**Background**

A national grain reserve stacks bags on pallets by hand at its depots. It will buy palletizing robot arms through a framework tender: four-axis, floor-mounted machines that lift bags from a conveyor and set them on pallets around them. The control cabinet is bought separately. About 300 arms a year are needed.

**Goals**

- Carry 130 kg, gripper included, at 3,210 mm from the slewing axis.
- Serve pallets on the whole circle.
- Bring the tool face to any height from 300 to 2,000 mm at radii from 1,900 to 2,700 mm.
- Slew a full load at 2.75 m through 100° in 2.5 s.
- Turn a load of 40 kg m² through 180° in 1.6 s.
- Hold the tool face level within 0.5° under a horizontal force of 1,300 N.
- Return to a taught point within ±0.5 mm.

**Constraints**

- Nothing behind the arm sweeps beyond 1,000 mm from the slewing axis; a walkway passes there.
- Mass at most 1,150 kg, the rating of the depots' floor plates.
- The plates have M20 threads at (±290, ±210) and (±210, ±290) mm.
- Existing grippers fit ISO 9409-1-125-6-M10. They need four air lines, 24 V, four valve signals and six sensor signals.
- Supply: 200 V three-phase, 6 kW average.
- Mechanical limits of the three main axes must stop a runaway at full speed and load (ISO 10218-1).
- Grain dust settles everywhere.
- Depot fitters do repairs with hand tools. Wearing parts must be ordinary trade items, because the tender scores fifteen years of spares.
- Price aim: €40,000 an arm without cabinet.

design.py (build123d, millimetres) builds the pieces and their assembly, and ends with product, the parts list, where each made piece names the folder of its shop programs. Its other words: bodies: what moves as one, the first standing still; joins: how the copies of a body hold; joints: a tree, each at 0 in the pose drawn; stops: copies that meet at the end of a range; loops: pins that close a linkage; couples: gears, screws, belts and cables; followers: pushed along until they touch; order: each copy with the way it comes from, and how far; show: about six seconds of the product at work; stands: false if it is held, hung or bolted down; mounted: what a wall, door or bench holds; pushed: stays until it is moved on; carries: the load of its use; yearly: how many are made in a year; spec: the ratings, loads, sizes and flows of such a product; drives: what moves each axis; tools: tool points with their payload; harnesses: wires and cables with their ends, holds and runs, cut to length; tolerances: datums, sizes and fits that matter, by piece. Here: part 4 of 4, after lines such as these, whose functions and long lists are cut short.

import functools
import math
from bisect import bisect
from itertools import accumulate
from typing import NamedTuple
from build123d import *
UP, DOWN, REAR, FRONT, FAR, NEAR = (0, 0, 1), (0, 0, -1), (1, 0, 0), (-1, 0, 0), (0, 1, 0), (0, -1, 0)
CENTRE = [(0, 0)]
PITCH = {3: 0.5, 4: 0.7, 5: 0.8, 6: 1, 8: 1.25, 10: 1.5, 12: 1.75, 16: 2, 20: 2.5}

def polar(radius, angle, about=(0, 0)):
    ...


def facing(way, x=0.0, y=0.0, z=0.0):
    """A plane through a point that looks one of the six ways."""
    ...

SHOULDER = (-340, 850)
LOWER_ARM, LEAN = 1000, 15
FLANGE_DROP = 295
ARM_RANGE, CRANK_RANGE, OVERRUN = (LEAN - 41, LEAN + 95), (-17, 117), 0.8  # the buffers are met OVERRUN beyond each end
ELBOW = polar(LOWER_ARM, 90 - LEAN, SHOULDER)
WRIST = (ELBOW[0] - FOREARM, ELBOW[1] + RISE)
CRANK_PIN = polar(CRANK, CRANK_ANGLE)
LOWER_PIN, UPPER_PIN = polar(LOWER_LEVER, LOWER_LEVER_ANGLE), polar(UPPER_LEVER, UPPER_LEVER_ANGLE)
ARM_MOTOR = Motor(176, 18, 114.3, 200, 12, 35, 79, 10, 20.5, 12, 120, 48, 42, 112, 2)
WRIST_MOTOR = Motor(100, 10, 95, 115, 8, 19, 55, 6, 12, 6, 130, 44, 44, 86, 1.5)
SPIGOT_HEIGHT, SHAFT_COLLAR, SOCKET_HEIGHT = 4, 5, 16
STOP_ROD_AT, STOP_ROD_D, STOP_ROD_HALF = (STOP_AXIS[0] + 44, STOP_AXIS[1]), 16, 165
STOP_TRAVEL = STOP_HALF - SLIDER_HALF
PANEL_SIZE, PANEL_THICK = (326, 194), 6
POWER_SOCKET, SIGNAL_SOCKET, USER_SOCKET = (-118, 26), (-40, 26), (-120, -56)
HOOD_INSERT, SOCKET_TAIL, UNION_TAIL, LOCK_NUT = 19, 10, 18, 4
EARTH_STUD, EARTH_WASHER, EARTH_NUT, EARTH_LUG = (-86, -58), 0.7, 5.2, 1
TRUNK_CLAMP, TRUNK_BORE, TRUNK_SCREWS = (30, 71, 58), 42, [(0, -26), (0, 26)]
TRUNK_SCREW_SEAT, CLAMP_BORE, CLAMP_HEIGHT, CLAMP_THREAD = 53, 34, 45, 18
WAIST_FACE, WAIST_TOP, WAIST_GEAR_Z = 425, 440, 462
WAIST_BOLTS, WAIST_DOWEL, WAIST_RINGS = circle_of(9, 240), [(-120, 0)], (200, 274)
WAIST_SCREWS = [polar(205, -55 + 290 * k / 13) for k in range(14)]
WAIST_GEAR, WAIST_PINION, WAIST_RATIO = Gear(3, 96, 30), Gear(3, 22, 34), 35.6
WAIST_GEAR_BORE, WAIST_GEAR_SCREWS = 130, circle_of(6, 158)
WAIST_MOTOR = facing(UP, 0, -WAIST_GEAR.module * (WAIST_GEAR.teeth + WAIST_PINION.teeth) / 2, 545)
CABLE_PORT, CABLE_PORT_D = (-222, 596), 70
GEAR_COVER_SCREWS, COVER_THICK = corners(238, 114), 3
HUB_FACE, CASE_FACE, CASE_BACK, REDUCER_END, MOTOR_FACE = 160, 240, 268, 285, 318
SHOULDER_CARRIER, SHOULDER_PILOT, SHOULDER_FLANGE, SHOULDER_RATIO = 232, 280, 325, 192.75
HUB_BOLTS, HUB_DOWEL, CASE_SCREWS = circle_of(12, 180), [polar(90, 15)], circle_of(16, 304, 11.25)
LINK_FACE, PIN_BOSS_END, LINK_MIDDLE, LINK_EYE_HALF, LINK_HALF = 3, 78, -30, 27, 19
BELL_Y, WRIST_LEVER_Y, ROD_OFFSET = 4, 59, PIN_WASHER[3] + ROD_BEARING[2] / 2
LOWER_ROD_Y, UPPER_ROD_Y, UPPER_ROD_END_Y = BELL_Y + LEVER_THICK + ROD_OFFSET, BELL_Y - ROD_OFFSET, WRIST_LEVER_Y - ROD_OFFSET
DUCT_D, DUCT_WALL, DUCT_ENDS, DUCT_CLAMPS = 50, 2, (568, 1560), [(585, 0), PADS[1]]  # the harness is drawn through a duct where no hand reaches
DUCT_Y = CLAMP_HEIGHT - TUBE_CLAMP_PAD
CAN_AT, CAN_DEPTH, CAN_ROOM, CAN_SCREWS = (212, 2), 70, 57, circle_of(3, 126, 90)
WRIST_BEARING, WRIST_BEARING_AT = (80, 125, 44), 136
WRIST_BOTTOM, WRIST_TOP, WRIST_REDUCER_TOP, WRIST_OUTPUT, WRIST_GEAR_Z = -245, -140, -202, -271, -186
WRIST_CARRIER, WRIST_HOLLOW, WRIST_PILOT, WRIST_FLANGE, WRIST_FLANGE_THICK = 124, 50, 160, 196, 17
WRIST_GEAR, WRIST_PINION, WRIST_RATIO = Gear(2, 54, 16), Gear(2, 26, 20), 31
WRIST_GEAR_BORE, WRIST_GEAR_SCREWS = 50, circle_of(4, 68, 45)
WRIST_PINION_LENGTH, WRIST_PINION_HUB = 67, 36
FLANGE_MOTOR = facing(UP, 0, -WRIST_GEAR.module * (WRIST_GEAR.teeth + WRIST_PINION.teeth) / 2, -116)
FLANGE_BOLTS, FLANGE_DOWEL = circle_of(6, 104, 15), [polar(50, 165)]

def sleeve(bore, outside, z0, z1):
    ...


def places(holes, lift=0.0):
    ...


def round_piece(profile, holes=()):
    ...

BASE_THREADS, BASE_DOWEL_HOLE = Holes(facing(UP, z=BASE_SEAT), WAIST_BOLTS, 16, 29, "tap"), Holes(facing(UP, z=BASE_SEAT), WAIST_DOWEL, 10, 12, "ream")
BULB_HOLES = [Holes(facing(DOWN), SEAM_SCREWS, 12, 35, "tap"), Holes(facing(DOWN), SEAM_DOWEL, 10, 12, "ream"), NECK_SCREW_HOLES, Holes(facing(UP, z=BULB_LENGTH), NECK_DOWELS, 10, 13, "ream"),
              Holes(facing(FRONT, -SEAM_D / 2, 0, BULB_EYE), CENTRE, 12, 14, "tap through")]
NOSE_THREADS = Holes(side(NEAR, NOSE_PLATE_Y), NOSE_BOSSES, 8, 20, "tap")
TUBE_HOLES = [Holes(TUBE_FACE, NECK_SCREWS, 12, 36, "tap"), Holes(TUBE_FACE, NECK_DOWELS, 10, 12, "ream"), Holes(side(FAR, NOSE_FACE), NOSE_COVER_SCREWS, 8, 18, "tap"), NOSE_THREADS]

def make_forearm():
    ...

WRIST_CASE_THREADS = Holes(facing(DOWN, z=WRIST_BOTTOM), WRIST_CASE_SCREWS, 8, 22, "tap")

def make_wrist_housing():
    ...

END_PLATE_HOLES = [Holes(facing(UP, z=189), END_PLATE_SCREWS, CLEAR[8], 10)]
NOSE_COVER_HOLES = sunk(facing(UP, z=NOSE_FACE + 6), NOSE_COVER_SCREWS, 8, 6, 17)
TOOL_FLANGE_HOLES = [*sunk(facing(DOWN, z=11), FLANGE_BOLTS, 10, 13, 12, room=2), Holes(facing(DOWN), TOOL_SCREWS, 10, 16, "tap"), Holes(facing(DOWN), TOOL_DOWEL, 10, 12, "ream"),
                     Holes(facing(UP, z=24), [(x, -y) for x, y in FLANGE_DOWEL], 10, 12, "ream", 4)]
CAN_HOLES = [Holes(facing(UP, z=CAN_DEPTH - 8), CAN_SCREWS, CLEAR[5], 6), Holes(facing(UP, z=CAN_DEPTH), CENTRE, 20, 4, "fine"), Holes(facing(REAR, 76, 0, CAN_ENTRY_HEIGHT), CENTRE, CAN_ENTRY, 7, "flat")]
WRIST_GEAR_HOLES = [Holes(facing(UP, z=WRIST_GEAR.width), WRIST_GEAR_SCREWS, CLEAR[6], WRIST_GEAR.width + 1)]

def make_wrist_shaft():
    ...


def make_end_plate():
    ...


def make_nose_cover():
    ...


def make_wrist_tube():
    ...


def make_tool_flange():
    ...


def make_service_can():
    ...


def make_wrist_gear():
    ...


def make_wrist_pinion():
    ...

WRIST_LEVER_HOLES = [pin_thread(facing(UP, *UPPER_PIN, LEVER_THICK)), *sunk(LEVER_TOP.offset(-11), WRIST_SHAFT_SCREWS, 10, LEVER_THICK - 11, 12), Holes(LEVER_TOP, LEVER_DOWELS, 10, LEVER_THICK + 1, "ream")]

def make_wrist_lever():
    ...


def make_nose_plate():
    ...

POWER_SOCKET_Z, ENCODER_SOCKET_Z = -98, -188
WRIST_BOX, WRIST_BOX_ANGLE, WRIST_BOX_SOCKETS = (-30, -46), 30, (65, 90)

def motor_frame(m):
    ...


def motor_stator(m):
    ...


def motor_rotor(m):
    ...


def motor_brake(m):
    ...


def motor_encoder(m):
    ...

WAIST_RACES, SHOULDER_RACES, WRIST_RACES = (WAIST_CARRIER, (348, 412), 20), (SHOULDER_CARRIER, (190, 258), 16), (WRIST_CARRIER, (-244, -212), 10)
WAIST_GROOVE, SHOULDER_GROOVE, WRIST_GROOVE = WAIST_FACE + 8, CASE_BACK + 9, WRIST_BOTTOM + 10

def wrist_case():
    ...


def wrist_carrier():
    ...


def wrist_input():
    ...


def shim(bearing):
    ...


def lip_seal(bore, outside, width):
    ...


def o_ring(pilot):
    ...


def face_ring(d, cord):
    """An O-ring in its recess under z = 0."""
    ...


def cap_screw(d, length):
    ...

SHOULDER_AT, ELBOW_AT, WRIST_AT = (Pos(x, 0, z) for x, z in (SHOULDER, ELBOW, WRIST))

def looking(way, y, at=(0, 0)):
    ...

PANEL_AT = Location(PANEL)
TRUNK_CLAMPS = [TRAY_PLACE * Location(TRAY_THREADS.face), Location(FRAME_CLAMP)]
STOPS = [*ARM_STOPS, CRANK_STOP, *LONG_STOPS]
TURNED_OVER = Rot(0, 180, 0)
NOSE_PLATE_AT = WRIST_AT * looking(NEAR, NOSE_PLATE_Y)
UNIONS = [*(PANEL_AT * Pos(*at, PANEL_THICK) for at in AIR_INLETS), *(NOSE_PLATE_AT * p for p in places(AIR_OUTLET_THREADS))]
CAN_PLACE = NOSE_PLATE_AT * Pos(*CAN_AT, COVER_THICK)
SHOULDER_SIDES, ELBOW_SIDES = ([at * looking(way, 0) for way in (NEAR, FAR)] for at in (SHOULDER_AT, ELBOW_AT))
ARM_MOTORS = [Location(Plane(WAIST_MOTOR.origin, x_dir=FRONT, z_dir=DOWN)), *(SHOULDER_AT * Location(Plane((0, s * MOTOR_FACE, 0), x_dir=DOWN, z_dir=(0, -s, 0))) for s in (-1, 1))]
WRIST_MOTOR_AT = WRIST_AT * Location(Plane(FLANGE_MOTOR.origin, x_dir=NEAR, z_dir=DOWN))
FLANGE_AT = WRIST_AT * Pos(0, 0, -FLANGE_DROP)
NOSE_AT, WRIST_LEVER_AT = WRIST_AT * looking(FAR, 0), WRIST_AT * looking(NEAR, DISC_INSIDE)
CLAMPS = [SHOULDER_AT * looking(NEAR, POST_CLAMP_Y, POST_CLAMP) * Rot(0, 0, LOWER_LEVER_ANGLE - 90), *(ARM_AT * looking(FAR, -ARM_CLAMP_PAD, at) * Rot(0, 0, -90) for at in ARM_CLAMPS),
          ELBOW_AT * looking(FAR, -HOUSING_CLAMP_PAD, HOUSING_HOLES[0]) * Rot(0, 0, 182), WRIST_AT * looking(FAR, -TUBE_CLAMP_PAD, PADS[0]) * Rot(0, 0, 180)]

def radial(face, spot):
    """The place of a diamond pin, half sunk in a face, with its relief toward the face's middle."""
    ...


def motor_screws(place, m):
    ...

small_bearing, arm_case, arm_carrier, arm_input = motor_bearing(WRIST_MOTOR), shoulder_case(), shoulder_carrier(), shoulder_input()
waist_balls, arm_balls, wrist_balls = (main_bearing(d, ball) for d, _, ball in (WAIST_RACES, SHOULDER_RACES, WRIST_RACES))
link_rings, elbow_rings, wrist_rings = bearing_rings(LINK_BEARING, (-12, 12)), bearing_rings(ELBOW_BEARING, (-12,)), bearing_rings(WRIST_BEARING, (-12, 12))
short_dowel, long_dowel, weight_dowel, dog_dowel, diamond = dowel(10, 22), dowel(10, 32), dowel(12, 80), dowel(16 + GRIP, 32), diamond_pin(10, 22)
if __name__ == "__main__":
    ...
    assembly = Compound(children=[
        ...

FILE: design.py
        *[p * diamond for p in [radial(BASE_DOWEL_HOLE.face, *WAIST_DOWEL), *(s * radial(facing(UP, z=HUB_FACE), *HUB_DOWEL) for s in SHOULDER_SIDES), FLANGE_AT * radial(TOOL_FLANGE_HOLES[-1].face, *TOOL_FLANGE_HOLES[-1].spots)]],  # Hub dowel
        WRIST_AT * make_forearm(),  # Forearm-1
        NOSE_PLATE_AT * make_nose_plate(),  # Nose plate-1
        *[WRIST_AT * p * cap_screw(8, 20) for p in places(NOSE_THREADS, COVER_THICK)],  # Nose plate screw
        *[CAN_PLACE * Pos(*at) * round_piece(sleeve(5.3, 10, 0, CAN_ROOM)) for at in CAN_SCREWS],  # Can spacer
        CAN_PLACE * make_service_can(),  # Service can-1
        *[CAN_PLACE * p * cap_screw(5, 70) for p in places(CAN_HOLES[0])],  # Can screw
        NOSE_AT * Pos(0, 0, WRIST_BEARING_AT) * wrist_rings[0],  # Wrist bearing inner-1
        NOSE_AT * Pos(0, 0, WRIST_BEARING_AT) * wrist_rings[1],  # Wrist bearing outer-1
        NOSE_AT * make_wrist_shaft(),  # Wrist shaft-1
        NOSE_AT * make_end_plate(),  # End plate-1
        *[NOSE_AT * p * cap_screw(8, 25) for p in places(END_PLATE_HOLES[0])],  # End plate screw
        NOSE_AT * Pos(0, 0, WRIST_BEARING_AT + WRIST_BEARING[2]) * shim(WRIST_BEARING),  # Wrist shim-1
        NOSE_AT * make_nose_cover(),  # Nose cover-1
        *[NOSE_AT * p * cap_screw(8, 20) for p in places(NOSE_COVER_HOLES[0])],  # Nose cover screw
        WRIST_AT * make_wrist_housing(),  # Wrist housing-1
        WRIST_LEVER_AT * make_wrist_lever(),  # Wrist lever-1
        *[WRIST_LEVER_AT * p * cap_screw(10, 60) for p in places(WRIST_LEVER_HOLES[1])],  # Wrist shaft screw
        WRIST_AT * wrist_case(),  # Wrist case-1
        WRIST_AT * wrist_carrier(),  # Wrist carrier-1
        WRIST_AT * wrist_input(),  # Wrist input-1
        *[WRIST_AT * Pos(0, 0, z) * wrist_balls for z in WRIST_RACES[1]],  # Wrist main bearing
        WRIST_AT * Pos(0, 0, WRIST_GROOVE) * o_ring(WRIST_PILOT),  # Wrist O-ring-1

        WRIST_AT * Pos(0, 0, WRIST_OUTPUT + 6) * lip_seal(38, WRIST_HOLLOW, 7),  # Wrist seal-1
        *[WRIST_AT * p * cap_screw(8, 35) for p in places(WRIST_CASE_THREADS, WRIST_FLANGE_THICK)],  # Wrist case screw
        WRIST_AT * Pos(0, 0, WRIST_GEAR_Z) * make_wrist_gear(),  # Wrist gear-1
        *[WRIST_AT * Pos(0, 0, WRIST_GEAR_Z) * p * cap_screw(6, 25) for p in places(WRIST_GEAR_HOLES[0])],  # Wrist gear screw
        WRIST_AT * Pos(0, 0, WRIST_TOP) * make_wrist_tube(),  # Wrist tube-1
        WRIST_MOTOR_AT * TURNED_OVER * face_ring(WRIST_MOTOR.spigot, WRIST_MOTOR.cord),  # Wrist motor O-ring-1
        WRIST_MOTOR_AT * motor_frame(WRIST_MOTOR),  # Wrist motor frame-1
        WRIST_MOTOR_AT * motor_stator(WRIST_MOTOR),  # Wrist motor stator-1
        WRIST_MOTOR_AT * motor_rotor(WRIST_MOTOR),  # Wrist motor rotor-1
        *[WRIST_MOTOR_AT * Pos(0, 0, z) * small_bearing for z in (-17, -WRIST_MOTOR.frame)],  # Wrist motor bearing
        WRIST_MOTOR_AT * motor_brake(WRIST_MOTOR),  # Wrist motor brake-1
        WRIST_MOTOR_AT * motor_encoder(WRIST_MOTOR),  # Wrist motor encoder-1
        *[p * cap_screw(8, 25) for p in motor_screws(WRIST_MOTOR_AT, WRIST_MOTOR)],  # Wrist motor screw
        WRIST_MOTOR_AT * Pos(0, 0, SHAFT_COLLAR + WRIST_PINION_LENGTH) * Rot(180, 0, 0) * make_wrist_pinion(),  # Wrist pinion-1
        WRIST_MOTOR_AT * Pos(0, 0, SHAFT_COLLAR + WRIST_PINION_LENGTH) * round_piece(sleeve(6.4, 28, 0, 3)),  # Wrist pinion washer-1
        WRIST_MOTOR_AT * Pos(0, 0, SHAFT_COLLAR + WRIST_PINION_LENGTH + 3) * cap_screw(6, 30),  # Wrist pinion screw-1
        FLANGE_AT * make_tool_flange(),  # Tool flange-1
        *[FLANGE_AT * p * cap_screw(10, 30) for p in places(TOOL_FLANGE_HOLES[0])],  # Flange bolt
    ])


# ---- The product

WHITE, BLACK, BLACKENED = "#e9e8dc paint", "black paint", "blackened steel"
IRON, ALLOY, MILD, PLATE, C45, TOUGH, GEAR_STEEL, BAR = "ductile iron", "aluminium A356", "mild steel S235", "structural steel S355", "steel C45", "alloy steel 42CrMo4", "case-hardening steel 16MnCr5", "aluminium 6061-T6"
MADE = {"Base": (IRON, WHITE), "Turning frame": (IRON, WHITE), "Levelling post": (IRON, WHITE), "Lower arm": (ALLOY, WHITE), "Crank": (IRON, WHITE), "Near counterweight": ("cast iron", WHITE), "Far counterweight": ("cast iron", WHITE),
        "Rear link": (IRON, WHITE), "Elbow housing": (ALLOY, WHITE), "Forearm bulb": (ALLOY, WHITE), "Forearm": (ALLOY, WHITE), "Wrist housing": (ALLOY, WHITE), "Motor adapter": (IRON, WHITE),
        "Waist tube": (C45, BLACKENED), "Stop rod": (C45, BLACKENED), "Stop dog": ("cast steel", BLACKENED), "Clamp cover": (BAR, "#23232e paint"), "Link cap": (C45, WHITE), "Link pin": (TOUGH, BLACKENED), "Link spacer": (C45, BLACKENED),
        "Keeper": (C45, BLACKENED), "Elbow shaft": (TOUGH, BLACKENED), "Elbow stub": (TOUGH, BLACKENED), "Elbow cap": (C45, BLACKENED), "Levelling pin": (TOUGH, BLACKENED), "Wrist shaft": (TOUGH, BLACKENED), "End plate": (C45, BLACKENED),
        "Nose cover": (BAR, WHITE), "Wrist tube": (C45, BLACKENED), "Tool flange": (C45, BLACKENED), "Service can": (BAR, "#23232e paint"),
        "Waist gear": (GEAR_STEEL, "steel"), "Waist pinion": (GEAR_STEEL, "steel"), "Wrist gear": (GEAR_STEEL, "steel"), "Wrist pinion": (GEAR_STEEL, "steel"),
        "Connector plate": (MILD, "zinc steel"), "Cable tray": (MILD, "zinc steel"), "Gear cover": (MILD, BLACK), "Access cover": (MILD, BLACK), "Nose plate": (MILD, BLACK),
        "Stop anvil": (PLATE, BLACKENED), "Crush tube": (MILD, BLACKENED), "Lower rod": (PLATE, WHITE), "Upper rod": (PLATE, BLACK), "Bell crank": (PLATE, WHITE), "Wrist lever": (PLATE, BLACKENED),
        "Encoder board": ("FR4", "green"), "Gripper board": ("FR4", "green"), "Cable duct": (BAR, "aluminium"), "Base floor": (MILD, "zinc steel"),
        **{f"{name} cup": ("aluminium 6063-T6", "#c9a64a paint") for name in ("Arm", "Crank", "Long")}}
# Screws are of class 12.9 and set with locking compound, the grease plugs with thread sealant; neither compound is listed
SCREWS = {"Floor screw": "M6x12", "Plate screw": "M6x16", "Socket screw": "M4x8", "Board screw": "M3x8", "Tray screw": "M6x12", "Earth stud": "M6x20", "Trunk clamp screw": "M6x60", "Waist bolt": "M16x120", "Waist gear screw": "M8x45",
          "Frame screw": "M12x60", "Tube screw": "M6x16", "Dog screw": "M16x40", "Gear cover screw": "M6x12", "Arm motor screw": "M12x35", "Pinion screw": "M12x35", "Hub bolt": "M16x150", "Crank bolt": "M16x140", "Case screw": "M12x90",
          "Post screw": "M12x35", "Elbow clamp screw": "M8x35", "Post clamp screw": "M8x55", "Long clamp screw": "M8x65", "Short clamp screw": "M8x25", "Weight bolt": "M20x130", "Keeper screw": "M16x40", "Link cap screw": "M6x16", "Access screw": "M6x12",
          "Elbow cap screw": "M8x20", "Pin screw": "M10x50", "Seam screw": "M12x60", "Neck screw": "M12x60", "Nose plate screw": "M8x20", "Can screw": "M5x70", "End plate screw": "M8x25", "Nose cover screw": "M8x20",
          "Wrist shaft screw": "M10x60", "Wrist case screw": "M8x35", "Wrist gear screw": "M6x25", "Wrist motor screw": "M8x25", "Wrist pinion screw": "M6x30", "Flange bolt": "M10x30", "Cup screw with thread lock": "M12x30"}
BIG_SERVO = "AC servo motor 200 V 4.5 kW, 28.6 N m rated, 72 N m peak, 4000 rpm, with 24 V brake and absolute encoder"
SMALL_SERVO = "AC servo motor 200 V 1.5 kW, 4.8 N m rated, 14.3 N m peak, 5000 rpm, with 24 V brake and absolute encoder"
WAIST_REDUCER = "hollow cycloidal reducer RV-320C class, 35.6:1, 3136 N m"
SHOULDER_REDUCER = "cycloidal reducer RV-500N class, 192.75:1, 4900 N m"
WRIST_REDUCER = "hollow cycloidal reducer RV-35C class, 31:1, 340 N m"


def thread(d, spots, z0, z1, male=False, pitch=None):
    return [{"male": male, "d": d, "pitch": pitch or PITCH[d], "from": [x, y, z0], "to": [x, y, z1]} for x, y in spots]


def bought(name, grams, finish="steel", material="steel", threads=()):
    return {"bought": name, "grams": grams, "finish": finish, "material": material, **({"threads": threads} if threads else {})}


def servo(title, name, m, grams):
    looks = {"frame": ("#17171d paint", "aluminium"), "stator": ("copper", "steel"), "rotor": ("steel", "steel"), "bearing": ("steel", "steel"), "brake": ("#17171d paint", "steel"), "encoder": ("#20202b plastic", "PBT-GF30")}
    end = thread(m.end_screw, CENTRE, m.shaft_length, m.shaft_length - 2.5 * m.end_screw)
    return {f"{title} {part}": bought(name, g, *looks[part], end * (part == "rotor")) for part, g in zip(looks, grams)}


def rings(title, name, grams):
    return {f"{title} {ring}": bought(name, grams / 2) for ring in ("inner", "outer")}


PIECES = {
    **{name: {"folder": name.lower().replace(" ", "_"), "material": material, "finish": finish} for name, (material, finish) in MADE.items()},
    **{name: {"bought": f"ISO4762 {size}", "finish": BLACKENED} for name, size in SCREWS.items()},
    **{name: {"bought": f"ISO4762 {SCREWS[name]}", "finish": "zinc steel"} for name in ("Plate screw", "Earth stud")},
    **{name: {"bought": f"ISO4762 {SCREWS[name]}", "finish": WHITE} for name in ("Case screw", "Link cap screw", "Nose cover screw", "Short clamp screw")},
    **servo("Arm motor", BIG_SERVO, ARM_MOTOR, (3600, 9000, 4600, 300, 4800, 500)), **servo("Wrist motor", SMALL_SERVO, WRIST_MOTOR, (1000, 2500, 1300, 100, 1100, 200)),
    "Waist case": bought(WAIST_REDUCER, 28000, BLACKENED, threads=thread(12, WAIST_SCREWS, WAIST_FACE, WAIST_FACE - 30)), "Waist carrier": bought(WAIST_REDUCER, 42000, BLACKENED), "Waist main bearing": bought(WAIST_REDUCER, 2200),
    "Waist input": bought(WAIST_REDUCER, 5000, threads=thread(8, WAIST_GEAR_SCREWS, WAIST_GEAR_Z, WAIST_GEAR_Z - 18)),
    "Shoulder case": bought(SHOULDER_REDUCER, 19000, BLACKENED), "Shoulder carrier": bought(SHOULDER_REDUCER, 34700), "Shoulder main bearing": bought(SHOULDER_REDUCER, 1300), "Shoulder input": bought(SHOULDER_REDUCER, 700),
    "Wrist case": bought(WRIST_REDUCER, 4600, BLACKENED), "Wrist main bearing": bought(WRIST_REDUCER, 220), "Wrist input": bought(WRIST_REDUCER, 900, threads=thread(6, WRIST_GEAR_SCREWS, WRIST_GEAR_Z, WRIST_GEAR_Z - 12)),
    "Wrist carrier": bought(WRIST_REDUCER, 4500, BLACKENED, threads=thread(10, [(x, -y) for x, y in FLANGE_BOLTS], WRIST_OUTPUT, WRIST_OUTPUT + 20)),
    **rings("Link bearing", "double-row angular-contact bearing 3310, sealed on one side, 50x110x44.4", 1900), **rings("Elbow bearing", "tapered roller bearing 32212, 60x110x30", 1150), **rings("Wrist bearing", "matched pair of sealed angular-contact bearings 7016 DB, 80x125x44", 1700),
    **rings("Rod bearing", "sealed cylindrical roller bearing SL04 5005, 25x47x30", 230), **rings("Bell bearing", "sealed cylindrical roller bearing SL04 5012, 60x95x46", 1200),
    "Waist O-ring": bought("O-ring 365x3 NBR", 10, "black rubber", "rubber NBR"), "Shoulder O-ring": bought("O-ring 275x3 NBR", 8, "black rubber", "rubber NBR"), "Wrist O-ring": bought("O-ring 155x3 NBR", 4, "black rubber", "rubber NBR"),
    "Waist seal": bought("shaft lip seal 110x140x12", 90, "black rubber", "rubber NBR"), "Elbow seal": bought("shaft lip seal 80x110x12", 60, "black rubber", "rubber NBR"), "Wrist seal": bought("shaft lip seal 38x50x7", 10, "black rubber", "rubber NBR"),
    **{f"{name} O-ring": bought(f"O-ring {size} NBR", 2, "black rubber", "rubber NBR")
       for name, size in (("Arm motor", "115x2"), ("Wrist motor", "95.5x1.5"), ("Hub", "210x2"), ("Tube", "111x2"), ("Inner waist", "200x2"), ("Outer waist", "275x2"))},
    **{f"{name} washer": bought("hardened conical spring washer JIS B 1251 2H M16, 17x24.5x2.5", 4.8, BLACKENED, "spring steel") for name in ("Waist", "Hub")},
    **{f"{name} washer": bought("hardened washer ISO 7089 300 HV M12, 13x24x2.5", 6.3, BLACKENED) for name in ("Seam", "Neck", "Cup")},
    "Pin washer": bought("hardened washer ISO 7092 300 HV M24, 25x39x4", 22, BLACKENED), "Link seal": bought("shaft lip seal 62x75x10", 20, "black rubber", "rubber NBR"),
    "Sealing cap": bought("rubber-coated end cap 62x8", 25, "black rubber", "rubber NBR"), "Elbow shim": bought("laminated shim 98x109.5x1", 15), "Wrist shim": bought("laminated shim 113x124.5x1", 17),
    "Can spacer": bought("spacer sleeve 5.3x10x57", 9, "aluminium", "aluminium"), "Lock nut": bought("panel nut M20x1", 6, "nickel", "brass", thread(20, CENTRE, 0, LOCK_NUT, pitch=1)),
    "Controller socket": bought("heavy-duty bulkhead socket 16B with two locking levers and modular insert, 400 V 40 A", 260, "grey paint", "aluminium"),
    "Gripper socket": bought("M23 panel socket, 12 pins, 60 V 7 A", 45, "nickel", "brass", thread(20, CENTRE, 0, -SOCKET_TAIL, True, 1)),
    "Air union": bought("bulkhead push-in union for 12 mm hose, M20x1", 50, "black plastic", "brass", thread(20, CENTRE, 0, -UNION_TAIL, True, 1)),
    "Trunk clamp": bought("lower half of a cable clamp DIN 3015 group 5, bore 42", 45, "black plastic", "PP"), "Trunk clamp cap": bought("upper half of a cable clamp DIN 3015 group 5, bore 42", 45, "black plastic", "PP"),
    **{name: bought(f"hinged clamp on an M8 foot, bore {bore}", 60, "black plastic", "aluminium", thread(8, CENTRE, 0, CLAMP_THREAD)) for name, bore in (("Cable clamp", CLAMP_BORE), ("Duct clamp", DUCT_D))},
    "Grommet": bought("edge grommet 70", 45, "black rubber", "rubber NBR"), "Buffer": bought("polyurethane damping washer 32x50x4, 92 Shore A", 5.5, "black rubber", "polyurethane rubber"),
    "Pinion washer": bought("shaft end washer 13x46x5", 60), "Wrist pinion washer": bought("shaft end washer 6.4x28x3", 14),
    "Grease nipple": bought("grease nipple DIN 71412 M6", 8, "brass", "brass", thread(6, CENTRE, 0, -6, True)), "Grease plug": {"bought": "ISO4026 M10x10", "finish": BLACKENED},
    "Shaft screw": {"bought": "ISO4026 M10x20", "finish": BLACKENED}, "Stop screw": {"bought": "ISO4026 M10x12", "finish": BLACKENED}, "Toothed washer": bought("toothed lock washer DIN 6798 A M6", 0.4, "zinc steel"),
    "Standoff": {"bought": "STANDOFF M3x8"}, "Long standoff": {"bought": "STANDOFF M3x12"}, "Clinch nut": {"bought": "CLINCH M5"}, "Nut": {"bought": "ISO4032 M6"}, "Dog dowel": bought("hardened dowel pin ISO 8734 16x32", 50),
    "Short dowel": {"bought": "ISO2338 10x22"}, "Long dowel": {"bought": "ISO2338 10x32"}, "Weight dowel": {"bought": "ISO2338 12x80"},
    **{name: bought("hardened diamond locating pin 10x22, shank p6, head f7", 11) for name in ("Hub dowel", "Neck diamond pin")}}


# ---- Links, joints and drives

def each(name, last, first=1):
    return [f"{name}-{k}" for k in range(first, last + 1)]


def some(number, *names):
    return [f"{name}-{number}" for name in names]


def motor_case(title, k):
    return [*some(k, *(f"{title} {part}" for part in ("frame", "stator", "brake", "encoder"))), *each(f"{title} bearing", 2 * k, 2 * k - 1)]


def rod_pivot(k):
    return some(k, "Levelling pin", "Pin washer", "Rod bearing inner", "Pin screw")


def link_pivot(k):
    return some(k, "Link pin", "Link bearing inner", "Link spacer", "Keeper", "Keeper screw")


CUPS = [*each("Arm cup", 2), "Crank cup-1", *each("Long cup", 3)]


def buffers(*numbers):
    return [copy for k in numbers for copy in (CUPS[k - 1], *some(k, "Buffer", "Cup washer", "Cup screw with thread lock"))]


def point(y, *steps):
    """The end of steps (x, z) in a plane beside the arm's."""
    return [sum(s[0] for s in steps), y, sum(s[1] for s in steps)]


def hinge(name, on, moves, at, axis=NEAR, **more):
    return {"name": name, "type": "hinge", "on": on, "moves": moves, "at": at, "axis": axis, **more}


BODIES = {
    "base": ["Base-1"],
    "stop slider": ["Crush tube-1", *each("Stop anvil", 2)],
    "turning frame": [*some(1, "Turning frame", "Waist case", "Waist O-ring", "Waist tube", "Stop dog", "Gear cover", "Sealing cap", "Levelling post", "Cable clamp", "Post clamp screw"), *each("Waist main bearing", 2),
                      *each("Frame screw", 14), *each("Tube screw", 4), *each("Dog screw", 2), *each("Dog dowel", 2), *each("Gear cover screw", 4), *(part for k in (1, 2, 3) for part in motor_case("Arm motor", k)), *each("Arm motor screw", 12),
                      *each("Shoulder case", 2), *each("Shoulder main bearing", 4), *each("Shoulder O-ring", 2), *each("Motor adapter", 2), *each("Case screw", 32), *each("Grease plug", 6), *each("Grommet", 2), *each("Post screw", 4),
                      *each("Long dowel", 2), *each("Arm motor O-ring", 3), "Tube O-ring-1", "Trunk clamp-2", "Trunk clamp cap-2", *each("Trunk clamp screw", 4, 3), *rod_pivot(1), *buffers(6)],
    "waist gear": ["Waist gear-1", "Waist input-1", *each("Waist gear screw", 6)],
    "J1 rotor": some(1, "Arm motor rotor", "Waist pinion", "Pinion washer", "Pinion screw"),
    "J2 rotor": [*some(2, "Arm motor rotor", "Pinion washer", "Pinion screw"), "Shoulder input-1"],
    "J3 rotor": [*some(3, "Arm motor rotor", "Pinion washer", "Pinion screw"), "Shoulder input-2"],
    "lower arm": ["Lower arm-1", "Shoulder carrier-1", *each("Hub bolt", 12), "Grease plug-7", *buffers(1, 2, 4, 5), "Hub dowel-2", *each("Cable clamp", 3, 2), *each("Clamp cover", 2), *each("Long clamp screw", 2),
                  "Hub O-ring-1", *each("Hub washer", 12), *each("Elbow seal", 2), *each("Elbow bearing outer", 2), *each("Elbow shim", 2), *each("Elbow cap", 2), *each("Elbow cap screw", 12)],
    "crank": [*some(1, "Crank", "Near counterweight", "Far counterweight"), "Shoulder carrier-2", *each("Crank bolt", 12), "Grease plug-8", *each("Weight bolt", 4), *each("Weight dowel", 2), *link_pivot(1),
              "Hub O-ring-2", *each("Hub washer", 24, 13), "Hub dowel-3", *buffers(3)],
    "rear link": ["Rear link-1", *each("Link bearing outer", 2), *each("Link cap", 2), *each("Link seal", 2), *each("Link cap screw", 12), *each("Grease nipple", 2)],
    "forearm": [*some(1, "Elbow housing", "Access cover", "Elbow shaft", "Elbow stub", "Bell bearing inner", "Forearm bulb", "Forearm", "Nose plate", "Service can", "Gripper board", "Wrist bearing outer", "Wrist shim", "Nose cover"), *link_pivot(2),
                *each("Access screw", 3), *each("Shaft screw", 2), *each("Elbow bearing inner", 2), *each("Seam washer", 10), *each("Seam screw", 10), *each("Neck washer", 12), *each("Neck screw", 12), *each("Short dowel", 2), "Neck diamond pin-1", *each("Cable clamp", 5, 4),
                *each("Short clamp screw", 3), *each("Nose plate screw", 2), *each("Can screw", 3), "Gripper socket-2", *each("Air union", 8, 5), *each("Standoff", 4), *each("Board screw", 8, 5), *each("Nose cover screw", 6),
                *each("Clinch nut", 3), *each("Can spacer", 3), *each("Lock nut", 10, 6), "Elbow clamp screw-1", "Cable duct-1", *each("Duct clamp", 2)],
    "lower rod": ["Lower rod-1", *each("Rod bearing outer", 2)],
    "bell crank": ["Bell crank-1", "Bell bearing outer-1", *rod_pivot(2), *rod_pivot(3)],
    "upper rod": ["Upper rod-1", *each("Rod bearing outer", 4, 3)],
    "wrist": [*some(1, "Wrist housing", "Wrist shaft", "Wrist bearing inner", "End plate", "Wrist lever", "Wrist case", "Wrist O-ring", "Wrist tube"), *each("End plate screw", 3), *each("Wrist shaft screw", 6), *each("Long dowel", 4, 3),
              *each("Wrist main bearing", 2), *each("Wrist case screw", 12), *motor_case("Wrist motor", 1), *each("Wrist motor screw", 4), *each("Grease plug", 10, 9), "Wrist motor O-ring-1", *rod_pivot(4)],
    "wrist gear": ["Wrist gear-1", "Wrist input-1", *each("Wrist gear screw", 4)],
    "J4 rotor": some(1, "Wrist motor rotor", "Wrist pinion", "Wrist pinion washer", "Wrist pinion screw"),
    "flange": [*some(1, "Tool flange", "Wrist carrier", "Wrist seal"), *each("Flange bolt", 6), "Hub dowel-4"]}
# The controller keeps the lower arm 38 to 152 degrees from the crank, a degree short of their buffers; J2 and J3 come to their ends only together, but each range is listed alone
JOINTS = [
    hinge("J1", "base", "turning frame", [0, 0, WAIST_FACE - 45], UP, range=[-180, 180]),
    hinge("J2", "turning frame", "lower arm", point(-CASE_FACE, SHOULDER), range=ARM_RANGE, after={"J3": 30}),
    hinge("J3", "turning frame", "crank", point(CASE_FACE, SHOULDER), range=CRANK_RANGE, after={"J2": LEAN + 47}),
    hinge("elbow", "lower arm", "forearm", point(0, ELBOW)),
    hinge("link foot", "crank", "rear link", point(LINK_MIDDLE, SHOULDER, CRANK_PIN)),
    hinge("lower rod foot", "turning frame", "lower rod", point(LOWER_ROD_Y, SHOULDER, LOWER_PIN)),
    hinge("bell crank", "forearm", "bell crank", point(BELL_Y, ELBOW)),
    hinge("upper rod foot", "bell crank", "upper rod", point(UPPER_ROD_Y, ELBOW, UPPER_PIN)),
    hinge("wrist pivot", "forearm", "wrist", point(WRIST_BEARING_AT + WRIST_BEARING[2] / 2, WRIST)),
    hinge("J4", "wrist", "flange", point(0, WRIST, (0, WRIST_BOTTOM)), UP, range=[-360, 360]),
    hinge("waist gear", "turning frame", "waist gear", [0, 0, WAIST_FACE], UP),
    hinge("J1 rotor", "turning frame", "J1 rotor", WAIST_MOTOR.origin, UP),
    hinge("J2 rotor", "turning frame", "J2 rotor", point(-MOTOR_FACE, SHOULDER)),
    hinge("J3 rotor", "turning frame", "J3 rotor", point(MOTOR_FACE, SHOULDER)),
    hinge("wrist gear", "wrist", "wrist gear", point(0, WRIST, (0, WRIST_REDUCER_TOP)), UP),
    hinge("J4 rotor", "wrist", "J4 rotor", WRIST_MOTOR_AT.position, UP),
    {"name": "waist stop", "type": "slide", "on": "base", "moves": "stop slider", "at": point(0, STOP_ROD_AT), "axis": FAR, "range": [-STOP_TRAVEL, STOP_TRAVEL]}]
LOOPS = [{"between": ["rear link", "forearm"], "at": point(LINK_MIDDLE, ELBOW, CRANK_PIN), "axis": NEAR},
         {"between": ["lower rod", "bell crank"], "at": point(LOWER_ROD_Y, ELBOW, LOWER_PIN), "axis": NEAR},
         {"between": ["upper rod", "wrist"], "at": point(UPPER_ROD_END_Y, WRIST, UPPER_PIN), "axis": NEAR}]
COUPLES = [{"follows": "waist gear", "drive": "J1", "ratio": -WAIST_RATIO, "between": ["Waist input-1", "Waist carrier-1"], "unit": True},
           {"follows": "J1 rotor", "drive": "waist gear", "ratio": -WAIST_GEAR.teeth / WAIST_PINION.teeth, "between": ["Waist pinion-1", "Waist gear-1"]},
           {"follows": "J2 rotor", "drive": "J2", "ratio": SHOULDER_RATIO, "between": ["Shoulder input-1", "Shoulder carrier-1"], "unit": True},
           {"follows": "J3 rotor", "drive": "J3", "ratio": SHOULDER_RATIO, "between": ["Shoulder input-2", "Shoulder carrier-2"], "unit": True},
           {"follows": "wrist gear", "drive": "J4", "ratio": WRIST_RATIO, "between": ["Wrist input-1", "Wrist carrier-1"], "unit": True},
           {"follows": "J4 rotor", "drive": "wrist gear", "ratio": -WRIST_GEAR.teeth / WRIST_PINION.teeth, "between": ["Wrist pinion-1", "Wrist gear-1"]}]
# Each rating is the lesser of the reducer's own and of motor x ratio x 0.8; the ratios are 155, 193, 193 and 64.
# Within the allowed angles, weight and payload ask 3600 N m of J2 and 2550 of J3.
DRIVES = [{"joint": "J1", "by": some(1, "Arm motor stator", "Arm motor rotor"), "rated": 3100, "peak": 7800, "speed": 130, "brake": True},
          {"joint": "J2", "by": some(2, "Arm motor stator", "Arm motor rotor"), "rated": 4400, "peak": 11000, "speed": 115, "brake": True},
          {"joint": "J3", "by": some(3, "Arm motor stator", "Arm motor rotor"), "rated": 4400, "peak": 11000, "speed": 115, "brake": True},
          {"joint": "J4", "by": some(1, "Wrist motor stator", "Wrist motor rotor"), "rated": 245, "peak": 730, "speed": 400, "brake": True}]
PRESSED = {"Base-1": ["Hub dowel-1"], "Crush tube-1": each("Stop anvil", 2), "Connector plate-1": each("Long standoff", 4), "Nose plate-1": [*each("Standoff", 4), *each("Clinch nut", 3)], "Waist carrier-1": ["Waist seal-1"],
           "Wrist carrier-1": ["Wrist seal-1"], "Turning frame-1": ["Sealing cap-1", *each("Long dowel", 2), *each("Dog dowel", 2), *each("Grommet", 2)],
           "Lower arm-1": ["Hub dowel-2", *each("Elbow seal", 2), *each("Elbow bearing outer", 2)], "Crank-1": ["Hub dowel-3", *each("Weight dowel", 2)],
           "Elbow shaft-1": ["Elbow housing-1", "Bell bearing inner-1", "Elbow bearing inner-1"], "Elbow stub-1": ["Elbow housing-1", "Elbow bearing inner-2"], "Bell crank-1": ["Bell bearing outer-1"],
           "Lower rod-1": each("Rod bearing outer", 2), "Upper rod-1": each("Rod bearing outer", 4, 3), "Link pin-1": ["Link bearing inner-1", "Crank-1"], "Link pin-2": ["Link bearing inner-2", "Elbow housing-1"],
           "Link cap-1": ["Link seal-1"], "Link cap-2": ["Link seal-2"], "Forearm bulb-1": [*each("Short dowel", 2), "Neck diamond pin-1"], "Wrist shaft-1": ["Wrist bearing inner-1"], "Wrist housing-1": ["Wrist tube-1", *each("Long dowel", 4, 3)],
           "Tool flange-1": ["Hub dowel-4"]}
JOINS = [*([inner, outer, "press"] for outer, inners in PRESSED.items() for inner in inners), *([clamp, "Cable duct-1", "clamp"] for clamp in each("Duct clamp", 2)),
         *([f"Buffer-{k}", cup, "glue"] for k, cup in enumerate(CUPS, 1))]  # with polyurethane adhesive


# The controller stands in its own cabinet; its cables end at the connector plate.
# Controller socket-1: from the cabinet's four servo stages 200 V to the motors (J1 to J3 33 A rated and 84 A peak, J4 9.4 A and 28 A; each stage trips above its rated current, and just above its axis's full speed),
#     and from its four brake outputs 24 V 1 A to the brakes. Its earth goes to the stud and to each motor, and so to the turning frame and the wrist.
# Controller socket-2: 5 V 0.4 A and four serial pairs, to the encoder board, which adds the cells' 3.6 V and feeds one screened cable an encoder.
# Gripper socket-1: 24 V 1 A, four valve outputs and six sensor inputs of the cabinet's I/O board, through the gripper board to Gripper socket-2.
# The harness is one piece from plate to wrist. It is drawn in through the base's box, the waist's tube, the lower arm and the forearm's duct; its clamps are reached at the arm's mouth and fork, in the elbow housing and in the nose.
# The connector plate and its tray are wired outside the base, on the slack of the waist's loop, and slid in last; they come out so to change the cells or the board.
# The stop buttons and the gate switch are wired to the cabinet: they drop its contactors, which cuts the motors and lets the brakes close.

AXES = (1, 2, 3, 4)
SIGNAL_PINS = ["+5V_IN", "GND", *(f"SD{k}{wire}" for k in AXES for wire in "BA"), "BAT_SENSE", "GND"]
ENCODER_PINS = {k: ["+5V", "GND", f"SD{k}A", f"SD{k}B", "VBAT", "GND"] for k in AXES}
GRIPPER_PINS = ["GND", *(f"VALVE{k}" for k in range(1, 5)), *(f"SENSOR{k}" for k in range(1, 7))]
MOTOR_CORES = {"U": "brown", "V": "black", "W": "grey", "PE": "green-yellow", "BRAKE+": "white", "BRAKE-": "blue"}
MOTOR_AMPS = {1: 33.4, 2: 33.4, 3: 33.4, 4: 9.4}  # at rated torque
CORE_COLOURS = ["red", "black", "green", "yellow", "brown", "white", "grey", "pink", "blue", "violet", "orange", "turquoise"]


def leaving(place, at, way, word="out"):
    """A point and a direction of a placed piece, in the product's frame."""
    return {"at": (place * Pos(at)).position, word: (place * Pos(way)).position - place.position}


def hold(clamp, place, height):
    return {"by": clamp, **leaving(place, (0, 0, height), REAR, "along")}


def hose_end(k):
    return {"on": f"Air union-{k}", "by": "fitting", **leaving(UNIONS[k - 1], (3, 0, -UNION_TAIL), DOWN)}


def tied(*via):
    return {"via": via, "cover": "ties"}


def sleeved(*via):
    return {"via": via, "cover": "braid"}


def signal_cable(kind, start, end, nets, amps):
    return {"kind": kind, "from": start, "to": end, "cores": [[net, str(pin), str(pin), colour, amps if pin < 3 else amps / 8] for pin, (net, colour) in enumerate(zip(nets, CORE_COLOURS), 1)]}


def motor_cores(k):
    return [["PE" if net == "PE" else f"J{k}_{net}", str(6 * k - 6 + pin), str(pin), colour, MOTOR_AMPS[k] if pin < 4 else int(pin > 4)] for pin, (net, colour) in enumerate(MOTOR_CORES.items(), 1)]


def motor_wires(k):
    """Fine-stranded fluoropolymer cores, which slide on each other in the trunk's sleeve. Nine of them together bear 38 A each."""
    return [[net, f"power.{start}", f"motor {k}.{end}", f"{0.75 if 'BRAKE' in net else 10} mm2 flex PTFE 600 V {colour}", amps] for net, start, end, colour, amps in motor_cores(k)]


# The trunk winds once round the floor of the base before it rises through the tube: the waist's twist is spread over 1.7 m, 106 degrees a metre
WAIST_LOOP = [(190, 45, 85), (195, 90, 90), (195, 135, 95), (190, 180, 105), (175, 225, 120), (140, 270, 150), (75, 320, 210)]
WRIST_SOCKETS = WRIST_AT * looking(NEAR, FLANGE_MOTOR.origin.Y, WRIST_BOX) * Rot(0, 0, WRIST_BOX_ANGLE)
PANEL_ENDS = {name: {"on": "Connector plate-1", "drawn": socket, "by": kind, "amps": amps, "fitted_in_place": True, **leaving(PANEL_AT, (*at, PANEL_THICK - tail), DOWN)} for name, socket, kind, amps, at, tail in (
    ("power", "Controller socket-1", "heavy-duty 25", 40, POWER_SOCKET, HOOD_INSERT), ("signal", "Controller socket-2", "heavy-duty 12", 10, SIGNAL_SOCKET, HOOD_INSERT), ("user", "Gripper socket-1", "M23 12", 7, USER_SOCKET, SOCKET_TAIL))}
ARM_HARNESS = {
    "name": "Arm", "after": "Wrist motor screw-1",
    "ends": {"power": PANEL_ENDS["power"], "user": PANEL_ENDS["user"], "gripper": {"board": "Gripper board-1", "ref": "J1", "fitted_in_place": True},
             "earth": {"on": "Earth stud-1", "by": "ring M6", "row": FRONT, **leaving(PANEL_AT, (*EARTH_STUD, -EARTH_WASHER - EARTH_NUT), FAR)},
             **{f"board {k}": {"board": "Encoder board-1", "ref": f"J{k}", "keyed": "numbered sleeves"} for k in AXES},
             **{f"motor {k}": {"on": f"Arm motor frame-{k}", "by": "M40 6", "keyed": "numbered sleeves", **leaving(p, (ARM_MOTOR.square / 2 + SOCKET_HEIGHT, 0, POWER_SOCKET_Z), REAR)} for k, p in enumerate(ARM_MOTORS, 1)},
             **{f"encoder {k}": {"on": f"Arm motor encoder-{k}", "by": "M17 6", "keyed": "numbered sleeves", **leaving(p, (ARM_MOTOR.encoder_d / 2 + SOCKET_HEIGHT, 0, ENCODER_SOCKET_Z), REAR)} for k, p in enumerate(ARM_MOTORS, 1)},
             **{name: {"on": "Wrist motor frame-1", "by": kind, **leaving(WRIST_SOCKETS, (18, 0, offset), REAR)} for name, kind, offset in zip(("motor 4", "encoder 4"), ("M17 6", "M12 8"), WRIST_BOX_SOCKETS)},
             **{f"inlet {k}": hose_end(k) for k in AXES},
             **{f"outlet {k}": hose_end(k + 4) for k in AXES}},
    "holds": {**{name: hold(f"Trunk clamp-{k}", p, TRUNK_CLAMP[2] / 2) for k, (name, p) in enumerate(zip(("base", "frame"), TRUNK_CLAMPS), 1)},
              **{name: hold(f"Cable clamp-{k}", p, CLAMP_HEIGHT) for k, (name, p) in enumerate(zip(("post", "arm", "fork", "elbow", "nose"), CLAMPS), 1)}},
    "runs": [["power", 105, "earth"], tied("power", 285, "base"), ["user", 285, "base"], *([f"inlet {k}", length, "base"] for k, length in zip(AXES, (295, 305, 320, 345))),
             *([f"board {k}", length, "base"] for k, length in zip(AXES, (290, 295, 310, 325))),
             sleeved("base", 1700, *([*polar(radius, angle), z] for radius, angle, z in WAIST_LOOP), [0, 0, 330], [0, 0, 500], [-40, -10, 595], "frame"),
             sleeved("frame", 270, [-240, -100, 640], "motor 1"), ["frame", 280, [-200, -100, 670], "encoder 1"],
             *(sleeved("frame", length, point(s * 150, CABLE_PORT), point(s * 300, CABLE_PORT), point(s * y, SHOULDER, (40, -drop)), end)
               for end, s, y, drop, length in (("motor 2", -1, 400, 255, 550), ("encoder 2", -1, 480, 230, 680), ("motor 3", 1, 400, 255, 590), ("encoder 3", 1, 480, 230, 720))),
             tied("frame", 215, [-215, -40, 645], "post"), sleeved("post", 830, point(-64, SHOULDER, (0, 60)), "arm"), ["arm", 94, "fork"],
             sleeved("fork", 735, point(-60, ELBOW, (60, 0)), point(-60, ELBOW, (30, 180)), "elbow"), {"via": ["elbow", 1272, *(point(DUCT_Y, WRIST, (x, 0)) for x in DUCT_ENDS[::-1]), "nose"], "cover": "braid", "in": "Cable duct-1"},
             *(["nose", length, f"outlet {k}"] for k, length in zip(AXES, (200, 190, 200, 190))), ["nose", 300, point(-2, WRIST, (340, 4)), point(-2, WRIST, (287, 2)), "gripper"],
             *(["nose", length, point(-85, WRIST, (340, 20)), point(y, WRIST, (150, 30)), end] for end, y, length in (("motor 4", -140, 645), ("encoder 4", -160, 665)))],
    "wires": [["PE", "power.25", "earth.1", "10 mm2 flex green-yellow"], *(wire for k in AXES[:3] for wire in motor_wires(k))],
    "cables": [{"kind": "6x2.5 screened robot cable, the brake's pair 0.75", "d": 11, "from": "power", "to": "motor 4",
                "cores": [[net, start, end, colour + " 0.75 mm2" * ("BRAKE" in net), amps] for net, start, end, colour, amps in motor_cores(4)]},
               *(signal_cable("3x2x0.25 screened robot cable", f"board {k}", f"encoder {k}", ENCODER_PINS[k], 0.1) for k in AXES),
               signal_cable("12x0.25 screened robot cable", "user", "gripper", ["+24V", *GRIPPER_PINS], 1), *({"kind": "PU hose 12x8 black", "d": 12, "from": f"inlet {k}", "to": f"outlet {k}"} for k in AXES)]}
HARNESSES = [
    {"name": "Encoder link", "after": "Board screw-1", "ends": {"signal": PANEL_ENDS["signal"], "board": {"board": "Encoder board-1", "ref": "J5"}}, "runs": [["signal", 225, "board"]],
     "cables": [signal_cable("6x2x0.25 screened cable", "signal", "board", SIGNAL_PINS, 0.4)]},
    ARM_HARNESS,
    {"name": "Gripper link", "after": "Wrist motor screw-1", "runs": [["board", 100, "socket"]],
     "ends": {"board": {"board": "Gripper board-1", "ref": "J2"}, "socket": {"on": "Service can-1", "drawn": "Gripper socket-2", "by": "M23 12", **leaving(CAN_PLACE, (0, 0, CAN_DEPTH - SOCKET_TAIL), DOWN)}},
     "wires": [[net, f"board.{pin}", f"socket.{pin}", f"AWG26 {colour}", 1 if pin < 3 else 0.1] for pin, (net, colour) in enumerate(zip(["+24V_TOOL", *GRIPPER_PINS], CORE_COLOURS), 1)]}]


# ---- Order of assembly

def put(way, travel, *lots):
    """Steps that all come from one side, each a copy or a list of copies."""
    return [{"put": [lot] if isinstance(lot, str) else lot, "from": way, "travel": travel} for lot in lots]


def aside(name, first, *steps):
    return {"group": name, "steps": [{"put": [first] if isinstance(first, str) else first}, *steps]}


def both_rings(title, k):
    return some(k, f"{title} inner", f"{title} outer")


def rod_steps(k, way):
    return put(way, 70, f"Levelling pin-{k}", f"Pin screw-{k}")


def motor_steps(k, way, gear):
    back = [-v for v in way]
    return [aside(f"J{k} motor", [*motor_case("Arm motor", k), f"Arm motor rotor-{k}"], *put(back, 100, gear, f"Pinion washer-{k}", f"Pinion screw-{k}")), *put(way, 250, f"Arm motor O-ring-{k}", f"@J{k} motor", each("Arm motor screw", 4 * k, 4 * k - 3))]


def buffer_steps(*numbers):
    return [step for k in numbers for step in put(Plane(STOPS[k - 1]).z_dir, 80, *buffers(k))]


def shoulder_steps(k, way, bolt):
    back = [-v for v in way]
    return [aside(f"J{k + 1} reducer", [*some(k, "Shoulder case", "Shoulder carrier"), *each("Shoulder main bearing", 2 * k, 2 * k - 1)], *put(way, 30, f"Shoulder O-ring-{k}"), *put(back, 30, f"Hub O-ring-{k}")),
            *put(way, 180, f"@J{k + 1} reducer", each("Hub washer", 12 * k, 12 * k - 11), each(bolt, 12), f"Motor adapter-{k}", each("Case screw", 16 * k, 16 * k - 15), each("Grease plug", 2 * k + 2, 2 * k + 1), f"Grommet-{k}"),
            *motor_steps(k + 1, way, f"Shoulder input-{k}")]


ALONG_ARM = point(0, polar(1, 90 - LEAN))
ORDER = [
    aside("base", "Base-1", *put(DOWN, 40, "Base floor-1", each("Floor screw", 4))), {"put": ["@base"]},
    aside("stop slider", "Crush tube-1", *put(FAR, 20, "Stop anvil-1"), *put(NEAR, 20, "Stop anvil-2")), *put(UP, 80, "@stop slider"), *put(NEAR, 360, "Stop rod-1"), *put(UP, 40, "Stop screw-1", "Hub dowel-1"),
    aside("waist reducer", [*some(1, "Waist carrier", "Waist case", "Waist input"), *each("Waist main bearing", 2)], *put(DOWN, 30, "Waist seal-1", some(1, "Inner waist O-ring", "Outer waist O-ring")), *put(UP, 70, "Waist O-ring-1")),
    *put(UP, 200, "@waist reducer", each("Waist washer", 9), each("Waist bolt", 9), "Waist gear-1", each("Waist gear screw", 6)),
    aside("frame", "Turning frame-1", *put(DOWN, 100, "Stop dog-1", each("Dog screw", 2), each("Dog dowel", 2))),
    *put(UP, 300, "@frame", each("Frame screw", 14), "Tube O-ring-1", "Waist tube-1", each("Tube screw", 4), each("Grease plug", 2), "Trunk clamp-2"), *buffer_steps(6), *motor_steps(1, UP, "Waist pinion-1"),
    *put(NEAR, 40, "Sealing cap-1", "Gear cover-1", each("Gear cover screw", 4)),
    *put(UP, 450, each("Long dowel", 2), "Levelling post-1", each("Post screw", 4)), *put(NEAR, 40, "Cable clamp-1"), *put(FAR, 80, "Post clamp screw-1"),
    aside("lower arm", "Lower arm-1", {"put": ["Cable clamp-2"], "path": [[-25, 20, 0], [600 * v for v in ALONG_ARM]]}, {"put": ["Cable clamp-3"], "path": [[0, 20, 0], [500 * v for v in ALONG_ARM]]},
          *put(NEAR, 90, each("Clamp cover", 2), each("Long clamp screw", 2), "Hub dowel-2"), *buffer_steps(1, 2, 4, 5), *put(FAR, 40, "Grease plug-7")),
    *put(UP, 500, "@lower arm"), *shoulder_steps(1, NEAR, "Hub bolt"),
    aside("upper rod", "Upper rod-1", *put(FAR, 50, both_rings("Rod bearing", 3), both_rings("Rod bearing", 4))),
    aside("bell crank", "Bell crank-1", *put(NEAR, 60, both_rings("Bell bearing", 1), "Pin washer-3", "@upper rod"), *rod_steps(3, NEAR)),
    aside("lower rod", "Lower rod-1", *put(NEAR, 50, both_rings("Rod bearing", 1), both_rings("Rod bearing", 2), each("Pin washer", 2))),
    aside("elbow", "Elbow housing-1", {"put": ["Cable clamp-4"], "path": [[0, 60, 0], [-250, 0, 0]]}, *put(NEAR, 50, "Elbow clamp screw-1"),
          {"put": ["@bell crank"], "turn": {"at": point(0, ELBOW, (-340, 40)), "axis": NEAR, "angle": 60}, "from": FRONT, "travel": 400}, {"put": ["@lower rod"], "path": [[0, 3, 0], [-100, 0, -100]]}, *rod_steps(2, FAR)),
    *put(ALONG_ARM, 1250, "@elbow"), *put(FAR, 160, "Elbow stub-1"), *put(NEAR, 290, "Elbow shaft-1"), *put(DOWN, 50, each("Shaft screw", 2)), *rod_steps(1, FAR),

    *(step for k, way in ((1, NEAR), (2, FAR)) for step in put(way, 90, f"Elbow seal-{k}", both_rings("Elbow bearing", k), f"Elbow shim-{k}", f"Elbow cap-{k}", each("Elbow cap screw", 6 * k, 6 * k - 5))),
    aside("crank", "Crank-1", *put(NEAR, 100, "Grease plug-8", each("Weight dowel", 2), "Near counterweight-1"), *put(FAR, 170, "Far counterweight-1", each("Weight bolt", 4), "Hub dowel-3")),
    {"put": ["@crank"], "path": [[400, 0, 60], [500, 0, 0]]}, *shoulder_steps(2, FAR, "Crank bolt"), *buffer_steps(3),
    aside("rear link", "Rear link-1", *put(NEAR, 70, both_rings("Link bearing", 1), both_rings("Link bearing", 2)), *put(FAR, 40, each("Link spacer", 2))),
    {"put": ["@rear link"], "path": [[0, -5, 0], [300, 0, 300]]}, *put(NEAR, 140, each("Link pin", 2)), *put(FAR, 160, each("Keeper", 2), each("Keeper screw", 2)),
    *put(NEAR, 50, each("Link cap", 2), each("Link cap screw", 12), each("Link seal", 2), each("Grease nipple", 2)),
    aside("nose plate", "Nose plate-1", *put(FAR, 20, each("Standoff", 4), each("Clinch nut", 3)), *put(FRONT, 40, each("Air union", 8, 5)), *put(REAR, 30, each("Lock nut", 9, 6)),
          *put(NEAR, 100, "Gripper board-1", each("Board screw", 8, 5))),
    aside("wrist reducer", [*some(1, "Wrist carrier", "Wrist case", "Wrist input"), *each("Wrist main bearing", 2)], *put(DOWN, 30, "Wrist seal-1"), *put(UP, 80, "Wrist O-ring-1", "Wrist gear-1", each("Wrist gear screw", 4))),
    aside("tool flange", "Tool flange-1", *put(UP, 30, "Hub dowel-4")),
    aside("wrist", "Wrist housing-1", *put(FAR, 60, "Wrist shaft-1"), *put(NEAR, 90, each("Long dowel", 4, 3), "Wrist lever-1", each("Wrist shaft screw", 6)), *put(REAR, 30, "Grease plug-9"), *put(FAR, 30, "Grease plug-10"),
          *put(DOWN, 130, "@wrist reducer", each("Wrist case screw", 12), "@tool flange", each("Flange bolt", 6)), *put(UP, 300, "Wrist tube-1")),
    aside("duct", "Cable duct-1", *put(FRONT, 60, "Duct clamp-1"), *put(REAR, 300, "Duct clamp-2")),
    aside("bulb", "Forearm bulb-1", *put(FRONT, 30, "Short dowel-2", "Neck diamond pin-1")),
    aside("forearm", "Forearm-1", {"put": ["Cable clamp-5"], "path": [[0, 10, 0], [-700, 0, 0]]}, *put(REAR, 280, "@bulb", each("Neck washer", 12), each("Neck screw", 12), "Short dowel-1"),
          {"put": ["@duct"], "path": [[0, 40, 0], [1150, 0, 0]]}, *put(NEAR, 50, each("Short clamp screw", 3)), *put(FAR, 90, both_rings("Wrist bearing", 1)),
          {"put": ["@nose plate"], "path": [[-60, 0, 0], [0, -200, 0]]}, *put(NEAR, 150, each("Nose plate screw", 2)),
          {"put": ["@wrist"], "path": [[0, -90, 0], [-400, 0, 0]]}, *put(FAR, 60, "End plate-1", each("End plate screw", 3), "Wrist shim-1", "Nose cover-1", each("Nose cover screw", 6))),
    {"put": ["@forearm"], "path": [[-180, 5, 0], [0, 0, 34], [-1900, 55, 0]]}, *put(REAR, 110, each("Seam washer", 10), each("Seam screw", 10)), *put(UP, 70, "Pin washer-4"), *rod_steps(4, NEAR),
    aside("J4 motor", [*motor_case("Wrist motor", 1), "Wrist motor rotor-1"], *put(DOWN, 80, "Wrist pinion-1", "Wrist pinion washer-1", "Wrist pinion screw-1")), *put(UP, 300, "Wrist motor O-ring-1", "@J4 motor", each("Wrist motor screw", 4)),
    *put(UP, 90, "Trunk clamp cap-2", each("Trunk clamp screw", 4, 3)),
    aside("connector plate", "Connector plate-1", *put(REAR, 50, each("Long standoff", 4), each("Controller socket", 2), each("Socket screw", 8), "Gripper socket-1", each("Air union", 4), "Earth stud-1"),
          *put(FRONT, 40, each("Lock nut", 5), "Toothed washer-1", "Nut-1", "Encoder board-1", each("Board screw", 4), "Cable tray-1", each("Tray screw", 2)), *put(UP, 90, "Trunk clamp-1"),
          *put(FRONT, 40, "Nut-2"), *put(UP, 90, "Trunk clamp cap-1", each("Trunk clamp screw", 2))),
    *put(REAR, 360, "@connector plate", each("Plate screw", 6)),
    aside("service can", "Service can-1", *put(NEAR, 30, "Gripper socket-2"), *put(FAR, 80, "Lock nut-10")), *put(NEAR, 150, each("Can spacer", 3), "@service can", each("Can screw", 3), "Access cover-1", each("Access screw", 3))]

SHOW = [{"move": {"J2": 45, "J3": 42}, "seconds": 1.2}, {"move": {"J2": 20, "J3": 12}, "seconds": 0.9}, {"move": {"J1": 100, "J2": 45, "J4": 180}, "seconds": 2}, {"move": {"J2": 72, "J3": 28}, "seconds": 0.9},
        {"move": {"J2": 35, "J3": 8}, "seconds": 0.8}, {"move": {"J1": 0, "J2": 0, "J3": 0, "J4": 0}, "seconds": 1.5}]

# The neck's pin holes are reamed in matched jigs; dowels that carry load are both round, and are reamed through both pieces
TOLERANCES = {**{name: {"features": [{"at": list(p.position), "size": "H7", "position": 0.04} for p in places(holes, -holes.depth / 2)]} for name, holes in (("Forearm bulb", BULB_HOLES[3]), ("Forearm", TUBE_HOLES[1]))},
              "together": [["Turning frame", "Stop dog"], ["Wrist housing", "Wrist lever"]]}

product = {
    "name": "Four-axis palletizing robot, 130 kg", "yearly": 300, "pieces": PIECES, "bodies": BODIES, "joins": JOINS, "joints": JOINTS, "loops": LOOPS, "couples": COUPLES, "drives": DRIVES,
    "followers": [{"joint": "waist stop", "between": ["Stop anvil-1", "Stop dog-1"], "pushed": True}],
    "stops": [{"joint": "waist stop", "at": s * STOP_TRAVEL, "between": [anvil, "Base-1"]} for s, anvil in zip((1, -1), each("Stop anvil", 2))],
    "tools": [{"on": "Tool flange-1", "at": point(0, WRIST, (0, -FLANGE_DROP)), "payload_kg": 130}], "carries": [{"on": ["Tool flange-1"], "newtons": 1300}],
    "tolerances": TOLERANCES, "harnesses": HARNESSES, "order": ORDER, "show": SHOW, "stands": False, "mounted": ["Base-1"],
    "spec": {"grams": 1150000, "volts": 200, "watts": 6000, "mates": [["Tool flange-1", "PCD 125"]],
             "loads": [{"on": "Tool flange-1", "newtons": 1300, "way": way, "at": point(0, WRIST, (0, -FLANGE_DROP))} for way in (FRONT, FAR)]}}
